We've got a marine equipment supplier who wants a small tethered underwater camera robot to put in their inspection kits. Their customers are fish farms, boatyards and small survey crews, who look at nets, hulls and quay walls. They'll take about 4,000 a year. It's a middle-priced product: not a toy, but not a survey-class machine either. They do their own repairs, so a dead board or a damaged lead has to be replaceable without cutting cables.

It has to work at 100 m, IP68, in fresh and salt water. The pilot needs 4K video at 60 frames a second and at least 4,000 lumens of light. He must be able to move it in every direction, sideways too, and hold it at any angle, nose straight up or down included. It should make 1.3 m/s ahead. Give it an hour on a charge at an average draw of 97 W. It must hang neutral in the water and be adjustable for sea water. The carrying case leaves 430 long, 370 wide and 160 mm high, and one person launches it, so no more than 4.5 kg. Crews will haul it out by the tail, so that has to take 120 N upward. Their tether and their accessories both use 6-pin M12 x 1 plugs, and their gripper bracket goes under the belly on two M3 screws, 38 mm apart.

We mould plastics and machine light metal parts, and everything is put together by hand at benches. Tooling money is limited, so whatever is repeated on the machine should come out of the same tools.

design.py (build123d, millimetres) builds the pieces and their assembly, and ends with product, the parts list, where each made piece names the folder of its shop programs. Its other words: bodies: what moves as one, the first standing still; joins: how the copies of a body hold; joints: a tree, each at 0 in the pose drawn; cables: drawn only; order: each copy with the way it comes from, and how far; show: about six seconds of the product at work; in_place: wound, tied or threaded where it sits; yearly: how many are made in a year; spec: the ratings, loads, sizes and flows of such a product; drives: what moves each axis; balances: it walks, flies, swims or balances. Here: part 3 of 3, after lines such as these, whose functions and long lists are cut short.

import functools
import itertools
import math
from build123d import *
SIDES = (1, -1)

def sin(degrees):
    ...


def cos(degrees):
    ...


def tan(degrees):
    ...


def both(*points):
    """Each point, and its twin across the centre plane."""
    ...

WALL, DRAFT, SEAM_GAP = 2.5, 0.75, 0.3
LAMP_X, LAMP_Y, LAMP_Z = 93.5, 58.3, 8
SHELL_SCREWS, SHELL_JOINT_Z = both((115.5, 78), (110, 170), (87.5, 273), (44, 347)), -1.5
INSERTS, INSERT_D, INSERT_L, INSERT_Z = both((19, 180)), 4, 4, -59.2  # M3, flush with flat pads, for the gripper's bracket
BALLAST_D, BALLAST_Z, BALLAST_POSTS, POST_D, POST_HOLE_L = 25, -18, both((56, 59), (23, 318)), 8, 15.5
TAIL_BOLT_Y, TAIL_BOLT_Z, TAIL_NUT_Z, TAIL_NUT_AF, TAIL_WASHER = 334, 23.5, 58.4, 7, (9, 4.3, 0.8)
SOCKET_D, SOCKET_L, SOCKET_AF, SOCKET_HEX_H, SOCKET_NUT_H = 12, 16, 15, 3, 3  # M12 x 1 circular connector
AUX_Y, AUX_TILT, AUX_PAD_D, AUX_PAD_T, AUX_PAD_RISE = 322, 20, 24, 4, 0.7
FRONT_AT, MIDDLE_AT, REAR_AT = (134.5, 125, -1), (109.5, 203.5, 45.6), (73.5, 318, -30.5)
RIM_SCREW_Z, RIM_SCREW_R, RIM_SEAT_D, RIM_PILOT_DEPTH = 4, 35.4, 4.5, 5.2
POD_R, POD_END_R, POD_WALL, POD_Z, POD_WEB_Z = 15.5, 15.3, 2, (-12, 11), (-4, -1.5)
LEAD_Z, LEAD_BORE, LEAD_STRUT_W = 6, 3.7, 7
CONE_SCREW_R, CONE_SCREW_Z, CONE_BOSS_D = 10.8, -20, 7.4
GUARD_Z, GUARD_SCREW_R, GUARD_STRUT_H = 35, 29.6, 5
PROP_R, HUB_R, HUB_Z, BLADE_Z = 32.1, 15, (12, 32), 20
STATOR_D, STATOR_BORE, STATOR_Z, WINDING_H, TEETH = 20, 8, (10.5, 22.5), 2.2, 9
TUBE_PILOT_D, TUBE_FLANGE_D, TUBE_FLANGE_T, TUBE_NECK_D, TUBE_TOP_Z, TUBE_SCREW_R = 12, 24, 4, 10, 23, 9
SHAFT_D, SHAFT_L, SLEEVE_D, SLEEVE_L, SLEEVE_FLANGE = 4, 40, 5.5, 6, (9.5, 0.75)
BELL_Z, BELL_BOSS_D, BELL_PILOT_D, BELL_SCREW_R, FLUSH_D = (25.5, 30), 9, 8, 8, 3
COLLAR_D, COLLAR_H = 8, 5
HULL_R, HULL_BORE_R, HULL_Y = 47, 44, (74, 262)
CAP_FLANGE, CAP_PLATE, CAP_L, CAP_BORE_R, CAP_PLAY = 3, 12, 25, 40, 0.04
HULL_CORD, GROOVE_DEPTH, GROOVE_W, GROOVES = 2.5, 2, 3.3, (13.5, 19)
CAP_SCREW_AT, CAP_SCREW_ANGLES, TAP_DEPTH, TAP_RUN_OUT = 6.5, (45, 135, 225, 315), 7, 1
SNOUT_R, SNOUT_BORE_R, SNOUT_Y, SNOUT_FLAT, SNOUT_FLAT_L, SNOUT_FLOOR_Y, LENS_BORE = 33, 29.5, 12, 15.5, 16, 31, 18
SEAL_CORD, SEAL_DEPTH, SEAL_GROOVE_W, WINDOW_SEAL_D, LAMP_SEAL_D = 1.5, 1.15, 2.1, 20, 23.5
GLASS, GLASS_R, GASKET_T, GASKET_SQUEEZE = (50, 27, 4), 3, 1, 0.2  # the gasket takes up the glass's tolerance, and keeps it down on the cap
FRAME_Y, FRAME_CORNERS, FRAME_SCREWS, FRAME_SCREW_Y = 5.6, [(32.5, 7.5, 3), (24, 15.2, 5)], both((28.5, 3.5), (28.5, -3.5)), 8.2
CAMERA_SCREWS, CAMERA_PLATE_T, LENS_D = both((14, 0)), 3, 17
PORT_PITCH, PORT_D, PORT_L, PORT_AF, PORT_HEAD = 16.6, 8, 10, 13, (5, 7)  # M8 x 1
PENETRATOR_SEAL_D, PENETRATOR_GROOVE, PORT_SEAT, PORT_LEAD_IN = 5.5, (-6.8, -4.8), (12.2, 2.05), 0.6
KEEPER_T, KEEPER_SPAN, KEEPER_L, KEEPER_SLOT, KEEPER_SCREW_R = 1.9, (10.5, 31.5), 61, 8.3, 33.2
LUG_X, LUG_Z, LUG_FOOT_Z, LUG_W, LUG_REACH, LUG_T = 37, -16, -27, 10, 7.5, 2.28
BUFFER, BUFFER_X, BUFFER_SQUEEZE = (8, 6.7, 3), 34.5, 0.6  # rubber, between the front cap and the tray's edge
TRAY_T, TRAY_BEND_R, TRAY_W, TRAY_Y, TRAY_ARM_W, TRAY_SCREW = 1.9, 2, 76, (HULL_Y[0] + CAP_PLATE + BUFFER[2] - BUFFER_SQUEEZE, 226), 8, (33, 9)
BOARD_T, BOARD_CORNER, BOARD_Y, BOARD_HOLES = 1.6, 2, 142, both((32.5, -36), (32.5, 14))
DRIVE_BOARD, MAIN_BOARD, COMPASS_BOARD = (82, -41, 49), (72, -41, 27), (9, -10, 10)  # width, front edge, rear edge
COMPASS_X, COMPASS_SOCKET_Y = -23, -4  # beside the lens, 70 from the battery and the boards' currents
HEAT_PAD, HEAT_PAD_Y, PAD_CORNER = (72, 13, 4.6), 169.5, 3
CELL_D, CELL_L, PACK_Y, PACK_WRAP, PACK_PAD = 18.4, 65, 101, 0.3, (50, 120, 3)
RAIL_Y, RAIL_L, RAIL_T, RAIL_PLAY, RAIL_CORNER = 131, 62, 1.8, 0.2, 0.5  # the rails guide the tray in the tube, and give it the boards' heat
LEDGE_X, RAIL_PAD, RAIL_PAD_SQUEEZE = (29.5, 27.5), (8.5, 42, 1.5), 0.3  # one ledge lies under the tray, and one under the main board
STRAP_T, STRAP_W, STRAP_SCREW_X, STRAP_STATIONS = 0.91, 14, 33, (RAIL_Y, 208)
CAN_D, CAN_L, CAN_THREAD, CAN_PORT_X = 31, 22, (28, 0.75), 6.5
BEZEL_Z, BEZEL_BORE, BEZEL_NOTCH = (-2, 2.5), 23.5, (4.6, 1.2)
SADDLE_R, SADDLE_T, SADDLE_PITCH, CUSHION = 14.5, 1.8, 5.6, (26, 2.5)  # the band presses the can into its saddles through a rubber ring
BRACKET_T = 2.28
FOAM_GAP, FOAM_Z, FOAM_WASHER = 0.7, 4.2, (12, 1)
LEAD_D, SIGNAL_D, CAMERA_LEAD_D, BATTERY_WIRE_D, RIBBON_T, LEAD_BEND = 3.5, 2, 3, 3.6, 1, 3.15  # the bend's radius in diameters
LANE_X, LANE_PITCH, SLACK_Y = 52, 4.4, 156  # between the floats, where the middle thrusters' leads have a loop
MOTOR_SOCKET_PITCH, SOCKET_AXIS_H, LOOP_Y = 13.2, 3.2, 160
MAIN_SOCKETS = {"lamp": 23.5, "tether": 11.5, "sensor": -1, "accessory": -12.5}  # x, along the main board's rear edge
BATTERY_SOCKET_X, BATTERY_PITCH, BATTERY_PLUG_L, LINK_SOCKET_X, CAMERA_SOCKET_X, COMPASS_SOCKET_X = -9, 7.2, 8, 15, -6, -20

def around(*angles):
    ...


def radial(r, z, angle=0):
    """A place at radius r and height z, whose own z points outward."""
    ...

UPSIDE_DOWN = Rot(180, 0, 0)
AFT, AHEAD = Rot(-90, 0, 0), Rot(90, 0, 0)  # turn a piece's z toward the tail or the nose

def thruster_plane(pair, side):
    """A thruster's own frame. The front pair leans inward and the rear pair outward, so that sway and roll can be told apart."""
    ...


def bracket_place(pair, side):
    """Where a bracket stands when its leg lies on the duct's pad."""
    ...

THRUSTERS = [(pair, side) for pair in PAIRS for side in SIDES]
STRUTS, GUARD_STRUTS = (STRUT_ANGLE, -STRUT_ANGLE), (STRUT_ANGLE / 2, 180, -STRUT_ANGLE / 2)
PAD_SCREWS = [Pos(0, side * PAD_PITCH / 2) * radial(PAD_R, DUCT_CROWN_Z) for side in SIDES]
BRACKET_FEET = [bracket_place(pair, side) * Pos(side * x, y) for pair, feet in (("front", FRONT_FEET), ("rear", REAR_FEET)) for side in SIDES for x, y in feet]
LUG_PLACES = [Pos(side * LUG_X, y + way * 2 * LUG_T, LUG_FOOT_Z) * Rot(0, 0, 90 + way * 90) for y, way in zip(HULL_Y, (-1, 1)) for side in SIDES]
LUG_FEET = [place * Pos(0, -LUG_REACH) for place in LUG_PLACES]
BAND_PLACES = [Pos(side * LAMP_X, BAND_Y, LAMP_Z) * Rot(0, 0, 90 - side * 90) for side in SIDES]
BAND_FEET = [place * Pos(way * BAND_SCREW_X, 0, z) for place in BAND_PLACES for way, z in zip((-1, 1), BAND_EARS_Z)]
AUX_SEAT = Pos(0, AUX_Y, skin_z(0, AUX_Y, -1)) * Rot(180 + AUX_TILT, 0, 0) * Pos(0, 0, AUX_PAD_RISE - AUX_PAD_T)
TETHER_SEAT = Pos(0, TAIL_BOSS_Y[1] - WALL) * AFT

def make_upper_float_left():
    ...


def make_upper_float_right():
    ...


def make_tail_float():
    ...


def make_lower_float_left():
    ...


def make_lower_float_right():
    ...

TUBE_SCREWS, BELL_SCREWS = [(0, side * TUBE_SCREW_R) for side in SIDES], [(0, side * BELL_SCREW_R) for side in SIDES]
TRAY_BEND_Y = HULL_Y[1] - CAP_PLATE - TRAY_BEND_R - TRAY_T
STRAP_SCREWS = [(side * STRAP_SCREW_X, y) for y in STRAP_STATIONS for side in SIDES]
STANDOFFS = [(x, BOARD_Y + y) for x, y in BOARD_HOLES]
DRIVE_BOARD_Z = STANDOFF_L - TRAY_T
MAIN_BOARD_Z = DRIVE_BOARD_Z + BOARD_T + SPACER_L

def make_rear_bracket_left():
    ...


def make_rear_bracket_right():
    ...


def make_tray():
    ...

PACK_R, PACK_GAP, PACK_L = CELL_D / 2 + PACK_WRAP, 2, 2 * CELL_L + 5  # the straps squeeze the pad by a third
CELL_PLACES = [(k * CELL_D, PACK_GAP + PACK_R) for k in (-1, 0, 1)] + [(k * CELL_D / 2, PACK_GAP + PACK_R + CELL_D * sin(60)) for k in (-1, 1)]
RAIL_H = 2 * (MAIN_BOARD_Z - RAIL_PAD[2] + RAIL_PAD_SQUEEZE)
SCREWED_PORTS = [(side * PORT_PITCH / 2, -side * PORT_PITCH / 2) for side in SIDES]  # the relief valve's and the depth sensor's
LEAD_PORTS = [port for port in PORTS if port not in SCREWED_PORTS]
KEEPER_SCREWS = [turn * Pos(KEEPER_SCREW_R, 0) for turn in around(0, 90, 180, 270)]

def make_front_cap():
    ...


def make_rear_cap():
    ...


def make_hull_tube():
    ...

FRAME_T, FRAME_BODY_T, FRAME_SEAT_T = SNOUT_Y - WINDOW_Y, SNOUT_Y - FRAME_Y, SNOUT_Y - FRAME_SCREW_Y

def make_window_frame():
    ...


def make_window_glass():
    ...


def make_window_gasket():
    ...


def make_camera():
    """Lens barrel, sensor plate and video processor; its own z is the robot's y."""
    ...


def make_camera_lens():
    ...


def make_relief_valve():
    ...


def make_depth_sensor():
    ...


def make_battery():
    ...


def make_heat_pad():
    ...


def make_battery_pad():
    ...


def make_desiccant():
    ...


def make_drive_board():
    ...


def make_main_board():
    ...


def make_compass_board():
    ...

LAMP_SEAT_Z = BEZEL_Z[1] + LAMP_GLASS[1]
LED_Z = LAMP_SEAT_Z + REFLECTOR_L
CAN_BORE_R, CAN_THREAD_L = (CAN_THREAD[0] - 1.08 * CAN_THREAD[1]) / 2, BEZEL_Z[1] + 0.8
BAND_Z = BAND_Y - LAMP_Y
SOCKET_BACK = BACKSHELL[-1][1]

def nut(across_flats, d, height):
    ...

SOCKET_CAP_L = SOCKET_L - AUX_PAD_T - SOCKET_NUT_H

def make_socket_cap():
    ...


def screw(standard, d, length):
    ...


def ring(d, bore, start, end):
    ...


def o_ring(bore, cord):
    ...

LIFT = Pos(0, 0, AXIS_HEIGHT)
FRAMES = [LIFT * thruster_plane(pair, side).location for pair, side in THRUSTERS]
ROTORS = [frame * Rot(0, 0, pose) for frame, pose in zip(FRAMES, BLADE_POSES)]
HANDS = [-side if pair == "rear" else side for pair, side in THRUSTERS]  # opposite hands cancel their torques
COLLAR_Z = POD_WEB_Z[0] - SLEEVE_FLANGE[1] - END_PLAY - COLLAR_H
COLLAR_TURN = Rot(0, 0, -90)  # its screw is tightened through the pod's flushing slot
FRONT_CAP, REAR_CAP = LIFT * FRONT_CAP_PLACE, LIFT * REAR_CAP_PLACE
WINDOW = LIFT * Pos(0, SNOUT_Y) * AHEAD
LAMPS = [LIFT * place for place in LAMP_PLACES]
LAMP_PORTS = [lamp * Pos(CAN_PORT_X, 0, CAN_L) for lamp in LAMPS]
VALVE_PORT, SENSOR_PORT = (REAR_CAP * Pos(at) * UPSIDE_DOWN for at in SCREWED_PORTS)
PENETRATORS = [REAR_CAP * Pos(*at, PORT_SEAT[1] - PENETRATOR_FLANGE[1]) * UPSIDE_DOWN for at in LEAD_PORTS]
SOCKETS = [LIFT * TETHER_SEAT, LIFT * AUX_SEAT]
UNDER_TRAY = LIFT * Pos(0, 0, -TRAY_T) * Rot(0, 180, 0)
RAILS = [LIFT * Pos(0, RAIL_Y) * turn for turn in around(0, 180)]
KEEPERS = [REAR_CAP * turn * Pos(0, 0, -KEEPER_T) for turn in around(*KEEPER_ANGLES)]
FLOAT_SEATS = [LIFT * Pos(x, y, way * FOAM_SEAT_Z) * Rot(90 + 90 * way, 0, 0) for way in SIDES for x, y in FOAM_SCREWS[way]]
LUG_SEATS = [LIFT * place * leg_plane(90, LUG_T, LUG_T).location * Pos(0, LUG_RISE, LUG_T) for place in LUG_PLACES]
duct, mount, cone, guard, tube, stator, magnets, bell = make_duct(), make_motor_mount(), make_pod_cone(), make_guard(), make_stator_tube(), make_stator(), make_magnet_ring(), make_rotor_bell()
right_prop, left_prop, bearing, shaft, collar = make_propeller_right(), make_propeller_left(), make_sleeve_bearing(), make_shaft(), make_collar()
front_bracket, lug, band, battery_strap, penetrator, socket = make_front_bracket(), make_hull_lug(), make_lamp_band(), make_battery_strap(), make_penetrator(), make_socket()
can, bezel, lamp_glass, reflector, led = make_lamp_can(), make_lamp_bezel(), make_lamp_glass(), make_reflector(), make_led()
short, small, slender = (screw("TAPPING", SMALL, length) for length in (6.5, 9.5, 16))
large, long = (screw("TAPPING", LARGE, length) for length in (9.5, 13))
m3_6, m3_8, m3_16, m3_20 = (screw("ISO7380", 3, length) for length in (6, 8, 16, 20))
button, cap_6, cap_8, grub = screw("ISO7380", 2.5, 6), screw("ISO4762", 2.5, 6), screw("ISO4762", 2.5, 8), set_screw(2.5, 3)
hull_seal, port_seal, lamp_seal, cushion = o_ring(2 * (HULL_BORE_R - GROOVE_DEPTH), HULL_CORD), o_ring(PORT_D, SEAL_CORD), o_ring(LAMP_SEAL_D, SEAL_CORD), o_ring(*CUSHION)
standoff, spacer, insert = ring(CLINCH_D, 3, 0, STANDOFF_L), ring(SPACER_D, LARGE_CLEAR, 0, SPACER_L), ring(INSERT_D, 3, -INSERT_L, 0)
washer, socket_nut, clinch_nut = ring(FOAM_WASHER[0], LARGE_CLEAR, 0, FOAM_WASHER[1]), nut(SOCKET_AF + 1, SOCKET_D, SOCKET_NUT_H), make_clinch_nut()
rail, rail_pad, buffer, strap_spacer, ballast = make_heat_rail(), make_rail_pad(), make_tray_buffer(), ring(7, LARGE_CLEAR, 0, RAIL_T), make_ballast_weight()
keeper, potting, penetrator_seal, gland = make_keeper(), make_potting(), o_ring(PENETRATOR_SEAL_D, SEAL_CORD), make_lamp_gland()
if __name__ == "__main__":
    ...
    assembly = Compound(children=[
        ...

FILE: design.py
        LIFT * Pos(0, TAIL_BOLT_Y, TAIL_BOLT_Z) * UPSIDE_DOWN * ring(*TAIL_WASHER[:2], 0, TAIL_WASHER[2]),  # Tail washer-1
        LIFT * Pos(0, TAIL_BOLT_Y, TAIL_BOLT_Z - TAIL_WASHER[2]) * UPSIDE_DOWN * screw("ISO4762", 4, 40),  # Tail bolt-1
        LIFT * Pos(0, TAIL_BOLT_Y, TAIL_NUT_Z) * nut(TAIL_NUT_AF, 4, 3.2),  # Tail nut-1
        *[seat * socket for seat in SOCKETS],  # Socket
        *[seat * Pos(0, 0, wall) * socket_nut for seat, wall in zip(SOCKETS, (WALL, AUX_PAD_T))],  # Socket nut
        SOCKETS[1] * Pos(0, 0, SOCKET_L) * make_socket_cap(),  # Socket cap-1
        LIFT * make_upper_float_left(),  # Upper float left-1
        LIFT * make_upper_float_right(),  # Upper float right-1
        LIFT * make_tail_float(),  # Tail float-1
        LIFT * make_lower_float_left(),  # Lower float left-1
        LIFT * make_lower_float_right(),  # Lower float right-1
        *[seat * washer for seat in FLOAT_SEATS],  # Float washer
        *[seat * Pos(0, 0, FOAM_WASHER[1]) * large for seat in FLOAT_SEATS],  # Float screw
        *[frame * duct for frame in FRAMES],  # Duct
        *[frame * mount for frame in FRAMES],  # Motor mount
        *[frame * radial(RIM_SCREW_R, RIM_SCREW_Z, a) * short for frame in FRAMES for a in STRUTS],  # Rim screw
        *[frame * cone for frame in FRAMES],  # Pod cone
        *[frame * Pos(-CONE_SCREW_R, 0, CONE_SCREW_Z) * UPSIDE_DOWN * slender for frame in FRAMES],  # Cone screw
        *[frame * guard for frame in FRAMES],  # Guard
        *[frame * place * Pos(GUARD_SCREW_R, 0, GUARD_Z + GUARD_STRUT_H) * small for frame in FRAMES for place in around(*GUARD_STRUTS)],  # Guard screw
        *[frame * tube for frame in FRAMES],  # Stator tube
        *[frame * Pos(x, y, POD_WEB_Z[0]) * UPSIDE_DOWN * cap_6 for frame in FRAMES for x, y in TUBE_SCREWS],  # Motor screw
        *[frame * place * bearing for frame in FRAMES for place in (Pos(0, 0, TUBE_TOP_Z), Pos(0, 0, POD_WEB_Z[0]) * UPSIDE_DOWN)],  # Sleeve bearing
        *[frame * stator for frame in FRAMES],  # Stator
        *[rotor * magnets for rotor in ROTORS],  # Magnet ring
        *[rotor * bell for rotor in ROTORS],  # Rotor bell
        *[rotor * Pos(0, 0, BELL_Z[1] - SHAFT_L) * shaft for rotor in ROTORS],  # Shaft
        *[frame * COLLAR_TURN * Pos(0, 0, COLLAR_Z) * collar for frame in FRAMES],  # Collar
        *[frame * COLLAR_TURN * radial(SHAFT_D / 2 + 3, COLLAR_Z + COLLAR_H / 2) * grub for frame in FRAMES],  # Collar screw
        *[rotor * right_prop for rotor, hand in zip(ROTORS, HANDS) if hand > 0],  # Propeller right
        *[rotor * left_prop for rotor, hand in zip(ROTORS, HANDS) if hand < 0],  # Propeller left
        *[rotor * Pos(x, y, HUB_Z[1]) * button for rotor in ROTORS for x, y in BELL_SCREWS],  # Propeller screw
        *[frame * place * Pos(0, 0, WALL if pair == "middle" else BRACKET_T) * large for frame, (pair, side) in zip(FRAMES, THRUSTERS) for place in PAD_SCREWS],  # Pad screw
        *[LIFT * bracket_place("front", side) * front_bracket for side in SIDES],  # Front bracket
        LIFT * bracket_place("rear", 1) * make_rear_bracket_left(),  # Rear bracket left-1
        LIFT * bracket_place("rear", -1) * make_rear_bracket_right(),  # Rear bracket right-1
        *[LIFT * foot * Pos(0, 0, t) * large for feet, t in ((BRACKET_FEET, BRACKET_T), (LUG_FEET, LUG_T)) for foot in feet],  # Foot screw
        LIFT * Pos(0, HULL_Y[0] + CAP_FLANGE) * AFT * make_hull_tube(),  # Hull tube-1
        FRONT_CAP * make_front_cap(),  # Front cap-1
        REAR_CAP * make_rear_cap(),  # Rear cap-1
        *[cap * Pos(0, 0, z + GROOVE_W / 2) * hull_seal for cap in (FRONT_CAP, REAR_CAP) for z in GROOVES],  # Hull seal
        *[cap * radial(HULL_R, CAP_SCREW_AT, a) * m3_8 for cap in (FRONT_CAP, REAR_CAP) for a in CAP_SCREW_ANGLES],  # Cap screw
        *[LIFT * place * lug for place in LUG_PLACES],  # Hull lug
        *[seat * m3_8 for seat in LUG_SEATS],  # Lug screw
        WINDOW * make_window_frame(),  # Window frame-1
        WINDOW * make_window_glass(),  # Window glass-1
        WINDOW * Pos(0, 0, GLASS[2]) * make_window_gasket(),  # Window gasket-1
        WINDOW * Pos(0, 0, SEAL_CORD / 2 - SEAL_DEPTH) * o_ring(WINDOW_SEAL_D, SEAL_CORD),  # Window seal-1
        *[WINDOW * Pos(x, y, FRAME_SEAT_T) * cap_8 for x, y in FRAME_SCREWS],  # Frame screw
        LIFT * AFT * make_camera(),  # Camera-1
        LIFT * AFT * make_camera_lens(),  # Camera lens-1
        *[LIFT * AFT * Pos(x, y, SNOUT_FLOOR_Y + CAMERA_PLATE_T) * cap_8 for x, y in CAMERA_SCREWS],  # Camera screw
        LIFT * AFT * Pos(COMPASS_X, 0, SNOUT_FLOOR_Y) * make_compass_board(),  # Compass board-1
        *[FRONT_CAP * Pos(x, y, CAP_PLATE) * UPSIDE_DOWN * buffer for x, y in both((BUFFER_X, TRAY_T / 2))],  # Tray buffer
        *[port * penetrator for port in PENETRATORS],  # Penetrator
        *[port * potting for port in PENETRATORS],  # Potting
        *[port * Pos(0, 0, sum(PENETRATOR_GROOVE) / 2) * penetrator_seal for port in PENETRATORS],  # Penetrator seal
        *[place * keeper for place in KEEPERS],  # Keeper
        *[REAR_CAP * place * Pos(0, 0, -KEEPER_T) * UPSIDE_DOWN * m3_8 for place in KEEPER_SCREWS],  # Keeper screw
        VALVE_PORT * make_relief_valve(),  # Relief valve-1
        SENSOR_PORT * make_depth_sensor(),  # Depth sensor-1
        *[port * gland for port in LAMP_PORTS],  # Lamp gland
        *[port * Pos(0, 0, SEAL_DEPTH - SEAL_CORD / 2) * port_seal for port in [VALVE_PORT, SENSOR_PORT] + LAMP_PORTS],  # Port seal
        LIFT * Pos(0, TRAY_BEND_Y, -TRAY_T) * make_tray(),  # Tray-1
        *[REAR_CAP * Pos(x, z, CAP_PLATE + TRAY_T) * m3_6 for x, z in both(TRAY_SCREW)],  # Tray screw
        *[LIFT * Pos(x, y, -TRAY_T) * standoff for x, y in STANDOFFS],  # Standoff
        *[LIFT * Pos(x, y) * clinch_nut for x, y in STRAP_SCREWS],  # Strap nut
        UNDER_TRAY * Pos(0, PACK_Y + PACK_L / 2) * make_battery_pad(),  # Battery pad-1
        UNDER_TRAY * Pos(0, PACK_Y) * make_battery(),  # Battery-1
        *[UNDER_TRAY * Pos(0, y) * battery_strap for y in STRAP_STATIONS],  # Battery strap
        *[UNDER_TRAY * Pos(x, y) * strap_spacer for x, y in STRAP_SCREWS if y != RAIL_Y],  # Strap spacer
        *[UNDER_TRAY * Pos(x, y, RAIL_T + STRAP_T) * m3_8 for x, y in STRAP_SCREWS],  # Strap screw
        *[place * rail for place in RAILS],  # Heat rail
        *[place * Pos(LEDGE_X[1] + RAIL_PAD[0] / 2, 0, RAIL_H / 2) * rail_pad for place in RAILS],  # Rail pad
        UNDER_TRAY * Pos(0, TRAY_Y[0] + 6) * make_desiccant(),  # Desiccant-1
        LIFT * Pos(0, HEAT_PAD_Y) * make_heat_pad(),  # Heat pad-1
        LIFT * Pos(0, BOARD_Y, DRIVE_BOARD_Z) * make_drive_board(),  # Drive board-1
        *[LIFT * Pos(x, y, DRIVE_BOARD_Z + BOARD_T) * spacer for x, y in STANDOFFS],  # Spacer
        LIFT * Pos(0, BOARD_Y, MAIN_BOARD_Z) * make_main_board(),  # Main board-1
        *[LIFT * Pos(x, y, MAIN_BOARD_Z + BOARD_T) * m3_20 for x, y in STANDOFFS],  # Board screw
        *[lamp * can for lamp in LAMPS],  # Lamp can
        *[lamp * led for lamp in LAMPS],  # LED
        *[lamp * reflector for lamp in LAMPS],  # Reflector
        *[lamp * Pos(0, 0, LAMP_SEAT_Z + SEAL_DEPTH - SEAL_CORD / 2) * lamp_seal for lamp in LAMPS],  # Lamp seal
        *[lamp * lamp_glass for lamp in LAMPS],  # Lamp glass
        *[lamp * bezel for lamp in LAMPS],  # Lamp bezel
        *[lamp * Pos(0, 0, BAND_Z) * cushion for lamp in LAMPS],  # Lamp cushion
        *[LIFT * place * band for place in BAND_PLACES],  # Lamp band
        *[LIFT * foot * Pos(0, 0, STRAP_T) * large for foot in BAND_FEET],  # Band screw
    ])


# ======== The product

WHITE, DARK, BLACK_ANODISED, STEEL = "#dfe3e4 plastic", "#303134 plastic", "#1b1c1e anodised", "stainless steel 316"
ALUMINIUM, SHEET, EXTRUDED = "aluminium 6061-T6", "aluminium 5052-H32", "aluminium 6063-T6"
SHELL, FILLED, TAIL = "PC-ABS", "PA6-GF30", "PBT-GF30"


def made(material, finish, *names, **more):
    return {name: {"folder": name.lower().replace(" ", "_"), "material": material, "finish": finish, **more} for name in names}


def fasteners(size, *names):
    return {name: {"bought": size, "material": STEEL, "finish": "stainless steel"} for name in names}


def bought(what, material, finish, grams, *threads):
    return {"bought": what, "material": material, "finish": finish, "grams": grams, **({"threads": list(threads)} if threads else {})}


def thread(male, d, pitch, start, end):
    return {"male": male, "d": d, "pitch": pitch, "from": list(start), "to": list(end)}


def copies(name, *numbers):
    return [f"{name}-{n}" for n in numbers]


def nth(name, n, each=1):
    """The copies of a piece that belong to the nth of several like units."""
    return copies(name, *range((n - 1) * each + 1, n * each + 1))


def along(place, x, y, z):
    return [round(v, 4) for v in Plane(place).from_local_coords((x, y, z)) - place.position]


def put(names, way=None, travel=20):
    return {"put": [names] if isinstance(names, str) else names, **({"from": list(way), "travel": travel} if way else {})}


def propeller_name(n):
    return f"Propeller {'right' if HANDS[n - 1] > 0 else 'left'}-{HANDS[:n].count(HANDS[n - 1])}"


UP, DOWN, FORWARD, BACKWARD = (0, 0, 1), (0, 0, -1), (0, -1, 0), (0, 1, 0)
NAMES = [f"{pair} {'left' if side > 0 else 'right'} thruster" for pair, side in THRUSTERS]
SIX, TEN = range(1, len(THRUSTERS) + 1), range(1, len(LEAD_PORTS) + 1)
PORT_THREAD = thread(True, PORT_D, 1, (0, 0, 0), (0, 0, -PORT_L))
MOTOR = "frameless brushless motor 26 x 17.5, 9 teeth and 12 magnets, potted in epoxy, 560 rpm/V, 0.65 ohm, 12 V 7 A"
SOCKET = "submersible 6-pin socket M12 x 1, 5 A a pin, 30 bar mated or open, with a moulded polyurethane backshell and a water-blocked lead"
CAMERA = "camera module 1/2.3 inch 12 MP 4K 60 fps, 166 degree lens, with video encoder and tether modem, 5 V 6 W"


def thruster_steps(n):
    frame, (pair, side) = FRAMES[n - 1], THRUSTERS[n - 1]
    out, back, strut = along(frame, 0, 0, 1), along(frame, 0, 0, -1), along(frame, 1, 0, 0)
    top_sleeve, low_sleeve = nth("Sleeve bearing", n, 2)
    bracket = {"front": f"Front bracket-{n}", "rear": f"Rear bracket {'left' if side > 0 else 'right'}-1"}.get(pair)
    return [
        {"group": f"rotor {n}", "steps": [put(f"Rotor bell-{n}"), put(f"Shaft-{n}", back), put(f"Magnet ring-{n}", back, 45)]},
        {"group": f"bearing tube {n}", "steps": [put(f"Stator tube-{n}"), put(low_sleeve, back)]},
        {"group": f"collar {n}", "steps": [put(f"Collar-{n}"), put(f"Collar screw-{n}", along(frame * COLLAR_TURN, 1, 0, 0))]},
        # The tube is screwed in first, so that its flange never passes the lead. The lead is drawn through the strut as the stator goes on.
        {"group": f"pod {n}", "steps": [put(f"Motor mount-{n}"), put(f"@bearing tube {n}", out, 30), put(nth("Motor screw", n, 2), back), put(f"Stator-{n}", out, 25), put(top_sleeve, out),
                                        put(f"@rotor {n}", out, 45), put(f"@collar {n}", back), put(f"Pod cone-{n}", back), put(f"Cone screw-{n}", back, 30),
                                        put(propeller_name(n), out, 30), put(nth("Propeller screw", n, 2), out)]},
        {"group": NAMES[n - 1], "steps": [put(f"Duct-{n}"), put(f"@pod {n}", back, 45), *[put(name, along(frame, cos(a), sin(a), 0)) for name, a in zip(nth("Rim screw", n, 2), STRUTS)],
                                          put(f"Guard-{n}", out), put(nth("Guard screw", n, 3), out), *([put(bracket, strut), put(nth("Pad screw", n, 2), strut, 12)] if bracket else [])]}]


def lamp_steps(n):
    return {"group": f"lamp {n}", "steps": [put(f"Lamp can-{n}"), put(f"Lamp cushion-{n}", BACKWARD), put(f"Port seal-{len(SCREWED_PORTS) + n}", BACKWARD), put(f"Lamp gland-{n}", BACKWARD),
                                            *[put(f"{name}-{n}", FORWARD) for name in ("LED", "Reflector", "Lamp seal", "Lamp glass", "Lamp bezel")]]}


def cap_screw_steps(n, cap):
    return [put(name, along(cap, cos(a), sin(a), 0)) for name, a in zip(nth("Cap screw", n, len(CAP_SCREW_ANGLES)), CAP_SCREW_ANGLES)]


def lead(d, colour, *corners):
    """A lead that runs straight between its corners, and round each of them on an arc."""
    points = [Vector(*corner) + LIFT.position for corner in corners]
    ways = [(b - a).normalized() for a, b in zip(points, points[1:])]
    stops = [(points[0], ways[0])]
    for point, before, after in zip(points[1:], ways, ways[1:]):
        half = before.get_angle(after) / 2
        reach, bulge = LEAD_BEND * d * tan(half), LEAD_BEND * d * (1 / cos(half) - 1)
        stops += [(point - before * reach, before), (point + (after - before).normalized() * bulge, (before + after).normalized()), (point + after * reach, after)]
    stops.append((points[-1], ways[-1]))
    return {"d": d, "finish": f"{colour} rubber", "through": [["body", [round(v, 2) for v in point], [round(v, 3) for v in way]] for point, way in stops]}


INNER, OUTER = PORT_PITCH / 2, 1.5 * PORT_PITCH  # the rows of ports
MOTOR_SOCKET_Y, MAIN_SOCKET_Y, FRONT_SOCKET_Y = BOARD_Y + DRIVE_BOARD[2], BOARD_Y + MAIN_BOARD[2], BOARD_Y + MAIN_BOARD[1]
DRIVE_SOCKET_Z, MAIN_SOCKET_Z = (z + BOARD_T + SOCKET_AXIS_H for z in (DRIVE_BOARD_Z, MAIN_BOARD_Z))


def motor_lead(pair, side):
    """From the stator through the lead strut, between the floats, round into the rear cap, and to the drive board."""
    strut = lambda r: tuple(thruster_plane(pair, 1).from_local_coords((r, 0, LEAD_Z)))
    low, socket = -LANE_PITCH / 2, lambda k, y: [((k + 0.5) * MOTOR_SOCKET_PITCH, at, DRIVE_SOCKET_Z) for at in (y, MOTOR_SOCKET_Y)]
    corners = {
        "front": [strut(53), (69, FRONT_AT[1], 0), (LANE_X, 142, low), (LANE_X, 287, low), (OUTER, 287, -INNER), (OUTER, 245, -INNER), *socket(1, 230)],
        "middle": [strut(54.5), (strut(54.5)[0], SLACK_Y, 0), (LANE_X + LANE_PITCH, SLACK_Y, 0), (LANE_X + LANE_PITCH, 264, 0), (48, 292, 3), (OUTER, 292, INNER), (OUTER, 232, INNER), *socket(2, 214)],
        "rear": [strut(50), (INNER, 297, -OUTER), (INNER, 239.5, -OUTER), (2.5, 239.5, DRIVE_SOCKET_Z), *socket(0, 210)],
    }[pair]
    return lead(LEAD_D, "black", *[(side * x, y, z) for x, y, z in [strut(STATOR_D / 2 - 1.5), *corners]])


def main_socket(name, y):
    return [(MAIN_SOCKETS[name], at, MAIN_SOCKET_Z) for at in (y, MAIN_SOCKET_Y)]


def lamp_lead(side):
    x, high = LAMP_X - CAN_PORT_X, LANE_PITCH / 2
    corners = [(x, LAMP_Y + LED_Z + BOARD_T, LAMP_Z), (x, 99, LAMP_Z), (78, 107, high), (LANE_X, 119, high), (LANE_X, 270, high), (36, 286, 22), (INNER, 286, OUTER), (INNER, 246, OUTER), (MAIN_SOCKETS["lamp"], 230, OUTER), *main_socket("lamp", 196)]
    return lead(LEAD_D, "black", *[(side * x, y, z) for x, y, z in corners])


def battery_wire(colour, x):
    z = -TRAY_T - CELL_PLACES[4][1] + 3.2
    return lead(BATTERY_WIRE_D, colour, (x, PACK_Y, z), (x, 83, z), (x, 83, DRIVE_SOCKET_Z), (x, FRONT_SOCKET_Y + BATTERY_PLUG_L, DRIVE_SOCKET_Z))


def service_loop(d, start, rise_y, out, back, socket_x):
    """From the front cap, aft over the main board, back again, and round into a socket on the board's front edge. The cap comes 120 off the tube on it."""
    (out_x, out_z), (back_x, back_z), turn_y = out, back, FRONT_SOCKET_Y - 4 * d
    return lead(d, "grey", start, (start[0], rise_y, start[2]), (out_x, FRONT_SOCKET_Y - 4, out_z), (out_x, LOOP_Y, out_z), (back_x, LOOP_Y, back_z), (back_x, turn_y, back_z), (socket_x, turn_y, MAIN_SOCKET_Z), (socket_x, FRONT_SOCKET_Y, MAIN_SOCKET_Z))


MANOEUVRES = {  # turns of each propeller; a positive one thrusts along the thruster's own z
    "dive": (-3, -3, 0, 0, -2, -2), "run ahead": (1, 1, -4, -4, -1, -1), "turn on the spot": (0, 0, -3, 3, 0, 0), "slide sideways": (-2, 2, 2, -2, 3, -3), "rise": (3, 3, 0, 0, 2, 2)}

product = {
    "name": "Six-thruster underwater camera robot",
    "yearly": 4000,
    "pieces": {
        **made(SHELL, WHITE, "Lower shell", "Upper shell", "Nose", "Belly cover", "Duct"),
        **made(TAIL, WHITE, "Tail stem", "Wing base", "Wing top"),  # the robot hangs from these on its tether
        **made(FILLED, DARK, "Motor mount", "Pod cone", "Guard", "Propeller right", "Propeller left"),
        **made("foam", "dark grey foam", "Upper float left", "Upper float right", "Tail float", "Lower float left", "Lower float right"),  # subsea polyurethane of 0.24 g/cm3 for 200 m, with a sealing coat; it bears 5 MPa, and loses 11 g of lift at 100 m
        **made(ALUMINIUM, BLACK_ANODISED, "Hull tube", "Front cap", "Rear cap", "Window frame", "Stator tube", "Rotor bell", "Penetrator"),
        **made(SHEET, BLACK_ANODISED, "Hull lug", "Keeper"),
        **made(EXTRUDED, "aluminium", "Heat rail"),
        **made(ALUMINIUM, BLACK_ANODISED, "Lamp can", threads=[thread(False, *CAN_THREAD, (0, 0, 0), (0, 0, CAN_THREAD_L))]),
        **made(ALUMINIUM, BLACK_ANODISED, "Lamp bezel", threads=[thread(True, *CAN_THREAD, (0, 0, BEZEL_Z[0]), (0, 0, BEZEL_Z[1]))]),
        **made(ALUMINIUM, "polished aluminium", "Reflector"),
        **made(SHEET, "aluminium", "Tray"),
        **made(STEEL, "stainless steel", "Front bracket", "Rear bracket left", "Rear bracket right", "Lamp band", "Battery strap", "Trim weight", "Ballast weight", "Shaft"),
        **made("silicone", "#7fa6c9 rubber", "Heat pad", "Rail pad"),
        **made("rubber EPDM", "black rubber", "Window gasket"),
        **made("foam", "black foam", "Battery pad"),
        **made("FR4", "green", "Drive board", "Main board", "Compass board"),
        "Stator": bought(MOTOR, "steel", "copper", 25),
        "Magnet ring": bought(MOTOR, "steel", "stainless steel", 19),
        "Sleeve bearing": bought("flanged polymer sleeve bearing 4 x 5.5 x 6", "acetal (POM)", "#e8dfc0 plastic", 0.15),
        "Collar": bought("shaft collar DIN 705 A4", STEEL, "stainless steel", 1.4, thread(False, 2.5, 0.45, (COLLAR_D / 2, 0, COLLAR_H / 2), (SHAFT_D / 2, 0, COLLAR_H / 2))),
        "Camera": bought(CAMERA, "aluminium", "#101012 plastic", 62),
        "Camera lens": bought(CAMERA, "glass", "#5b3f9e paint", 0.5),
        "Window glass": bought("toughened glass 50 x 27 x 4, ground to 0.1", "glass", "clear", 13.4),
        "Lamp glass": bought("toughened glass disc 27 x 2.5, ground to 0.1", "glass", "clear", 3.6),
        "LED": bought("LED lamp on a 21 mm metal-core board, 2500 lm 5500 K, 6 V 18 W", "aluminium", "#d8c84a plastic", 2),
        "Battery": bought("lithium-ion battery pack 3S3P of 18650 cells, 10.8 V 9 Ah 97.2 Wh, with protection board, 50 A fuse and thermistor", "steel", "#2c62b5 plastic", 460),
        "Desiccant": bought("silica gel sachet 2 g", "paper", "white plastic", 2),
        "Potting": bought("two-part polyurethane potting compound for subsea cables", "TPU", "black rubber", 0.25),
        "Lamp gland": bought("compression cable gland M8 x 1 for a 3.5 mm lead, 30 bar", "aluminium", "#a82a22 paint", 4, PORT_THREAD),
        "Relief valve": bought("pressure relief valve M8 x 1 for subsea housings, opens outward at 0.7 bar, with vacuum test port, anodised", "aluminium", BLACK_ANODISED, 4, PORT_THREAD),
        "Depth sensor": bought("pressure and temperature sensor 30 bar, I2C, 3.3 V, M8 x 1, anodised", "aluminium", "#a82a22 anodised", 4, PORT_THREAD),
        "Socket": bought(SOCKET, STEEL, "stainless steel", 16, thread(True, SOCKET_D, 1, (0, 0, 0), (0, 0, SOCKET_L))),
        "Socket nut": bought("connector lock nut M12 x 1", STEEL, "stainless steel", 2.6, thread(False, SOCKET_D, 1, (0, 0, 0), (0, 0, SOCKET_NUT_H))),
        "Socket cap": bought("connector sealing cap M12 x 1", "PA6", "black plastic", 1, thread(False, SOCKET_D, 1, (0, 0, -SOCKET_CAP_L), (0, 0, 0))),
        "Spacer": bought("round spacer 3.2 x 5.5 x 12", "PA6", "white plastic", 0.2),
        "Strap spacer": bought("round spacer 3.2 x 7 x 1.8", "PA6", "white plastic", 0.1),
        "Tray buffer": {"bought": "FOOT 8x3", "material": "rubber", "finish": "black rubber"},
        "Float washer": bought("large washer 3.2 x 12 x 1", STEEL, "stainless steel", 0.8),

        **{name: {"bought": f"ORING {bore:g}x{cord:g}", "material": "rubber NBR"} for name, bore, cord in (
            ("Hull seal", 2 * (HULL_BORE_R - GROOVE_DEPTH), HULL_CORD), ("Window seal", WINDOW_SEAL_D, SEAL_CORD), ("Lamp seal", LAMP_SEAL_D, SEAL_CORD), ("Port seal", PORT_D, SEAL_CORD),
            ("Penetrator seal", PENETRATOR_SEAL_D, SEAL_CORD), ("Lamp cushion", *CUSHION))},
        **fasteners("INSERT M3x4", "Insert", "Post insert"),
        **fasteners("STANDOFF M3x6", "Standoff"),
        **fasteners("CLINCH M3", "Strap nut"),
        **fasteners("TAPPING 2.2x6.5", "Rim screw", "Chin screw", "Wing screw"),
        **fasteners("TAPPING 2.2x9.5", "Guard screw", "Belly screw"),
        **fasteners("TAPPING 2.2x16", "Cone screw"),
        **fasteners("TAPPING 2.9x9.5", "Pad screw", "Foot screw", "Band screw", "Float screw"),
        **fasteners("TAPPING 2.9x13", "Shell screw"),
        # Every machine screw has a locking and sealing coat on its thread, which keeps the water from the bare aluminium of its hole
        **fasteners("ISO4026 M2.5x3", "Collar screw"),
        **fasteners("ISO7380 M2.5x6", "Propeller screw"),
        **fasteners("ISO4762 M2.5x6", "Motor screw"),
        **fasteners("ISO4762 M2.5x8", "Frame screw", "Camera screw"),
        **fasteners("ISO7380 M3x6", "Tray screw"),
        **fasteners("ISO7380 M3x8", "Cap screw", "Lug screw", "Keeper screw", "Strap screw"),
        **fasteners("ISO7380 M3x16", "Ballast screw"),
        **fasteners("ISO7380 M3x20", "Board screw"),
        **fasteners("ISO4762 M4x40", "Tail bolt"),
        **fasteners("ISO7089 M4", "Tail washer"),
        **fasteners("ISO4032 M4", "Tail nut"),
    },
    "bodies": {"body": ["Lower shell-1"], **{f"rotor {n}": [propeller_name(n), *nth("Propeller screw", n, 2), *(f"{name}-{n}" for name in ("Magnet ring", "Rotor bell", "Shaft", "Collar", "Collar screw"))] for n in SIX}},
    "joins": [
        *[[f"{a}-{n}", f"{b}-{n}", "glue"] for n in SIX for a, b in (("Stator", "Stator tube"), ("Magnet ring", "Rotor bell"))],  # retaining compound
        *[[f"Shaft-{n}", f"Rotor bell-{n}", "press"] for n in SIX],
        *[[name, f"Stator tube-{n}", "press"] for n in SIX for name in nth("Sleeve bearing", n, 2)],
        *[[name, "Tray-1", "press"] for name in nth("Standoff", 1, len(STANDOFFS)) + nth("Strap nut", 1, len(STRAP_SCREWS))],  # self-clinching
        *[[name, "Lower shell-1", "press"] for name in nth("Insert", 1, len(INSERTS)) + nth("Post insert", 1, len(BALLAST_POSTS))],  # knurled, and set with heat
        *[[f"LED-{n}", f"Lamp can-{n}", "glue"] for n in (1, 2)],  # heat-conducting epoxy
        *[[f"Potting-{n}", f"Penetrator-{n}", "glue"] for n in TEN],  # it bonds as it cures
        *[[f"Rail pad-{n}", f"Heat rail-{n}", "glue"] for n in (1, 2)],  # self-adhesive
        *[[name, "Front cap-1", "glue"] for name in ("Tray buffer-1", "Tray buffer-2", "Compass board-1")],  # self-adhesive
        *[[name, "Tray-1", "glue"] for name in ("Desiccant-1", "Battery pad-1", "Heat pad-1")],  # self-adhesive
        ["Battery-1", "Battery pad-1", "glue"],
    ],
    "joints": [{"name": NAMES[n - 1], "type": "hinge", "on": "body", "moves": f"rotor {n}", "at": list(FRAMES[n - 1].position), "axis": along(FRAMES[n - 1], 0, 0, 1)} for n in SIX],
    "drives": [{"joint": NAMES[n - 1], "by": [f"Stator-{n}", f"Magnet ring-{n}"], "rated": 0.1, "peak": 0.12, "speed": 3300 * 6} for n in SIX],
    "balances": True,
    # Supply rails
    #   Battery 9 to 12.6 V, 50 A fuse in the pack: two 4 mm2 wires to the XT60 inlet of the drive board.
    #   Switch: an always-on 3.3 V, 0.2 mA on the main board feeds a comparator, which measures the loop in the tether plug. Under 2 ohm it turns both rails on; sea water between the bare pins is 20 ohm or more.
    #   Motor rail, battery volts, 42 A peak: six MOSFET bridges (12 A), each with a sensorless controller and a 7 A limit (0.12 N m), each to its stator by a 3 x 0.5 mm2 lead and a keyed 10 A plug.
    #   Main rail, battery volts, 5 A behind a 7 A fuse: by the ribbon to the main board, and switched there.
    #   5 V 2 A from the main rail: the camera with its encoder and modem. 3.3 V 0.3 A from that: controller, inertial unit, and by a lead each the compass board and the depth sensor.
    #   Lamps, 6 V 3 A each: a step-down current source for each on the main board, by a 2 x 0.5 mm2 lead. A steady voltage from the controller sets their current. The water cools them; in air they are dimmed to a fifth.
    #   Tether socket: data pair, switch loop and 12.6 V 5 A from the mains charger, which holds the charge control, through an ideal diode. Accessory socket: fused battery volts and a serial pair, with a TVS array at its plug on the main board.
    # Stop: the bridges stay off until the main board sends them speed pulses; the lock button or a lost link stops the pulses, and a pulled plug cuts the motor rail, wet or dry. There are no brakes, encoders or fans.
    "cables": [
        *[motor_lead(pair, side) for pair, side in THRUSTERS],
        *[lamp_lead(side) for side in SIDES],
        lead(LEAD_D, "yellow", tuple((TETHER_SEAT * Pos(0, 0, -SOCKET_BACK)).position), (0, 299, 0), (INNER, 283, INNER), (INNER, 245, INNER), *main_socket("tether", 216)),
        lead(LEAD_D, "black", *[tuple((AUX_SEAT * Pos(0, 0, -depth)).position) for depth in (SOCKET_BACK, SOCKET_BACK + 9.5)], (-INNER, 286, -INNER), (-INNER, 243, -INNER), *main_socket("accessory", 222)),
        lead(SIGNAL_D, "grey", (-INNER, HULL_Y[1] - PORT_L, INNER), (-INNER, 247, INNER), *main_socket("sensor", 226)),
        battery_wire("red", BATTERY_SOCKET_X - BATTERY_PITCH / 2), battery_wire("black", BATTERY_SOCKET_X + BATTERY_PITCH / 2),
        service_loop(CAMERA_LEAD_D, (-7, 70, 12), 75, (-7, 33), (15, 30), CAMERA_SOCKET_X),
        service_loop(SIGNAL_D, (COMPASS_X, SNOUT_FLOOR_Y + BOARD_T, -COMPASS_SOCKET_Y), 82, (-26, 28), (-13, 34.5), COMPASS_SOCKET_X),
        lead(RIBBON_T, "grey", *[(LINK_SOCKET_X, y, z) for y, z in ((FRONT_SOCKET_Y, DRIVE_SOCKET_Z), (92, DRIVE_SOCKET_Z), (92, MAIN_SOCKET_Z), (FRONT_SOCKET_Y, MAIN_SOCKET_Z))]),
    ],
    # Each lead has its penetrator potted on and its contacts crimped at the bench. The contacts pass the rear cap's port, and click into their plug behind it.
    # The middle thrusters go on the back first, and their leads through its windows; their loops let the back stand 200 off while the rest is built.
    "order": [  # thrusters, lamps and sockets hang on their leads until they are put
        *[step for n in SIX for step in thruster_steps(n)],
        lamp_steps(1), lamp_steps(2),
        {"group": "wing", "steps": [put("Wing base-1"), put("Tail nut-1", UP), put("Wing top-1", UP), put(nth("Wing screw", 1, 2), DOWN)]},
        {"group": "back", "steps": [
            put("Upper shell-1"), put("Tail stem-1", UP), put("@wing", UP), put("Tail washer-1", DOWN, 40), put("Tail bolt-1", DOWN, 70),
            *[step for n in (3, 4) for step in (put(f"@{NAMES[n - 1]}", along(FRAMES[n - 1], -1, 0, 0), 50), put(nth("Pad screw", n, 2), along(FRAMES[n - 1], 1, 0, 0), 25))],
            put(["Upper float left-1", "Upper float right-1", "Tail float-1"], DOWN, 65), put(nth("Float washer", 1, 3), DOWN, 30), put(nth("Float screw", 1, 3), DOWN, 40)]},
        {"group": "window", "steps": [put("Window frame-1"), put("Window gasket-1", BACKWARD), put("Window glass-1", BACKWARD)]},
        {"group": "front cap", "steps": [
            put("Front cap-1"), put("Window seal-1", FORWARD), put("@window", FORWARD), put(nth("Frame screw", 1, 4), FORWARD), put("Compass board-1", BACKWARD, 80), put(nth("Tray buffer", 1, 2), BACKWARD),
            put(["Camera-1", "Camera lens-1"], BACKWARD, 95), put(nth("Camera screw", 1, 2), BACKWARD, 80), put("Hull seal-1", BACKWARD), put("Hull seal-2", BACKWARD)]},
        {"group": "tray", "steps": [
            put("Tray-1"), put(nth("Standoff", 1, 4), DOWN), put(nth("Strap nut", 1, 4), UP), put(["Battery pad-1", "Desiccant-1"], DOWN),
            put("Battery-1", DOWN)]},
        *[{"group": f"rail {n}", "steps": [put(f"Heat rail-{n}"), put(f"Rail pad-{n}", UP)]} for n in (1, 2)],
        *[{"group": f"penetrator {n}", "steps": [put(f"Penetrator-{n}"), {**put(f"Potting-{n}"), "in_place": "poured"}, put(f"Penetrator seal-{n}", FORWARD)]} for n in TEN],
        {"group": "rear cap", "steps": [
            put("Rear cap-1"), put("Hull seal-3", FORWARD), put("Hull seal-4", FORWARD), put(nth("Port seal", 1, 2), BACKWARD), put(["Relief valve-1", "Depth sensor-1"], BACKWARD),
            put("@tray", FORWARD, 30), put(nth("Tray screw", 1, 2), FORWARD), put("Heat pad-1", UP), put("Drive board-1", UP),
            *[put(f"@rail {n}", (side, 0, 0), 25) for n, side in enumerate(SIDES, 1)], put(nth("Spacer", 1, 4), UP), put("Main board-1", UP), put(nth("Board screw", 1, 4), UP, 30),
            put(nth("Strap spacer", 1, 2), DOWN), put(nth("Battery strap", 1, 2), DOWN, 45), put(nth("Strap screw", 1, 4), DOWN),
            *[put(f"@penetrator {n}", BACKWARD) for n in TEN], *[put(f"Keeper-{n}", along(place, 1, 0, 0), 40) for n, place in enumerate(KEEPERS, 1)], put(nth("Keeper screw", 1, 4), BACKWARD)]},
        {"group": "hull", "steps": [
            put("@rear cap"), put("Hull tube-1", FORWARD, 190), *cap_screw_steps(2, REAR_CAP), put("@front cap", FORWARD, 40), *cap_screw_steps(1, FRONT_CAP),
            put(nth("Hull lug", 1, 2), FORWARD, 80), put(nth("Lug screw", 1, 2), FORWARD, 80), put(nth("Hull lug", 2, 2), BACKWARD), put(nth("Lug screw", 2, 2), BACKWARD)]},
        put("Lower shell-1"), put(nth("Insert", 1, 2), DOWN), put(nth("Post insert", 1, 4), UP),
        put("Socket-2", along(SOCKETS[1], 0, 0, -1), 55), put("Socket nut-2", along(SOCKETS[1], 0, 0, 1)), put("Socket cap-1", along(SOCKETS[1], 0, 0, 1)),
        put(["Lower float left-1", "Lower float right-1"], UP, 70), put(copies("Float washer", 4, 5), UP, 40), put(copies("Float screw", 4, 5), UP, 50),
        put("@hull", UP, 65), put(nth("Foot screw", 1, len(BRACKET_FEET + LUG_FEET))[len(BRACKET_FEET):], UP, 12), put(nth("Ballast weight", 1, 4), UP, 40), put(nth("Ballast screw", 1, 4), UP, 40),
        put("@lamp 1", UP, 30), put("@lamp 2", UP, 30), put(nth("Lamp band", 1, 2), UP, 40), put(nth("Band screw", 1, 4), UP, 45),
        *[put(f"@{NAMES[n - 1]}", UP, 50) for n in (1, 2)], *[put(f"@{NAMES[n - 1]}", along(FRAMES[n - 1], 0, 0, 1), 90) for n in (5, 6)], put(nth("Foot screw", 1, len(BRACKET_FEET)), UP, 40),
        put("Socket-1", UP), put("Nose-1", FORWARD, 70), put(nth("Chin screw", 1, 2), DOWN),
        put("@back", UP, 70), put(nth("Shell screw", 1, len(SHELL_SCREWS)), DOWN, 40), put("Socket nut-1", BACKWARD),
        put("Trim weight-1", DOWN), put("Belly cover-1", DOWN), put(nth("Belly screw", 1, 2), DOWN),
    ],
    "show": [
        {"light": True, "seconds": 0.5},
        *[{"move": {name: 360 * hand * turn for name, hand, turn in zip(NAMES, HANDS, revolutions)}, "seconds": 1.1, "steady": True}
          for revolutions in itertools.accumulate(MANOEUVRES.values(), lambda done, more: [a + b for a, b in zip(done, more)])]],
    "spec": {"size": [331, 383, 143], "grams": 3900, "volts": 10.8, "watts": 97, "ip": 68, "run_hours": 1,
             "loads": [{"on": "Wing base-1", "newtons": 120, "way": [0, 0, 1]}, *({"on": f"Motor mount-{n}", "newtons": 15, "way": along(FRAMES[n - 1], 0, 0, 1)} for n in SIX[::2])]},
}
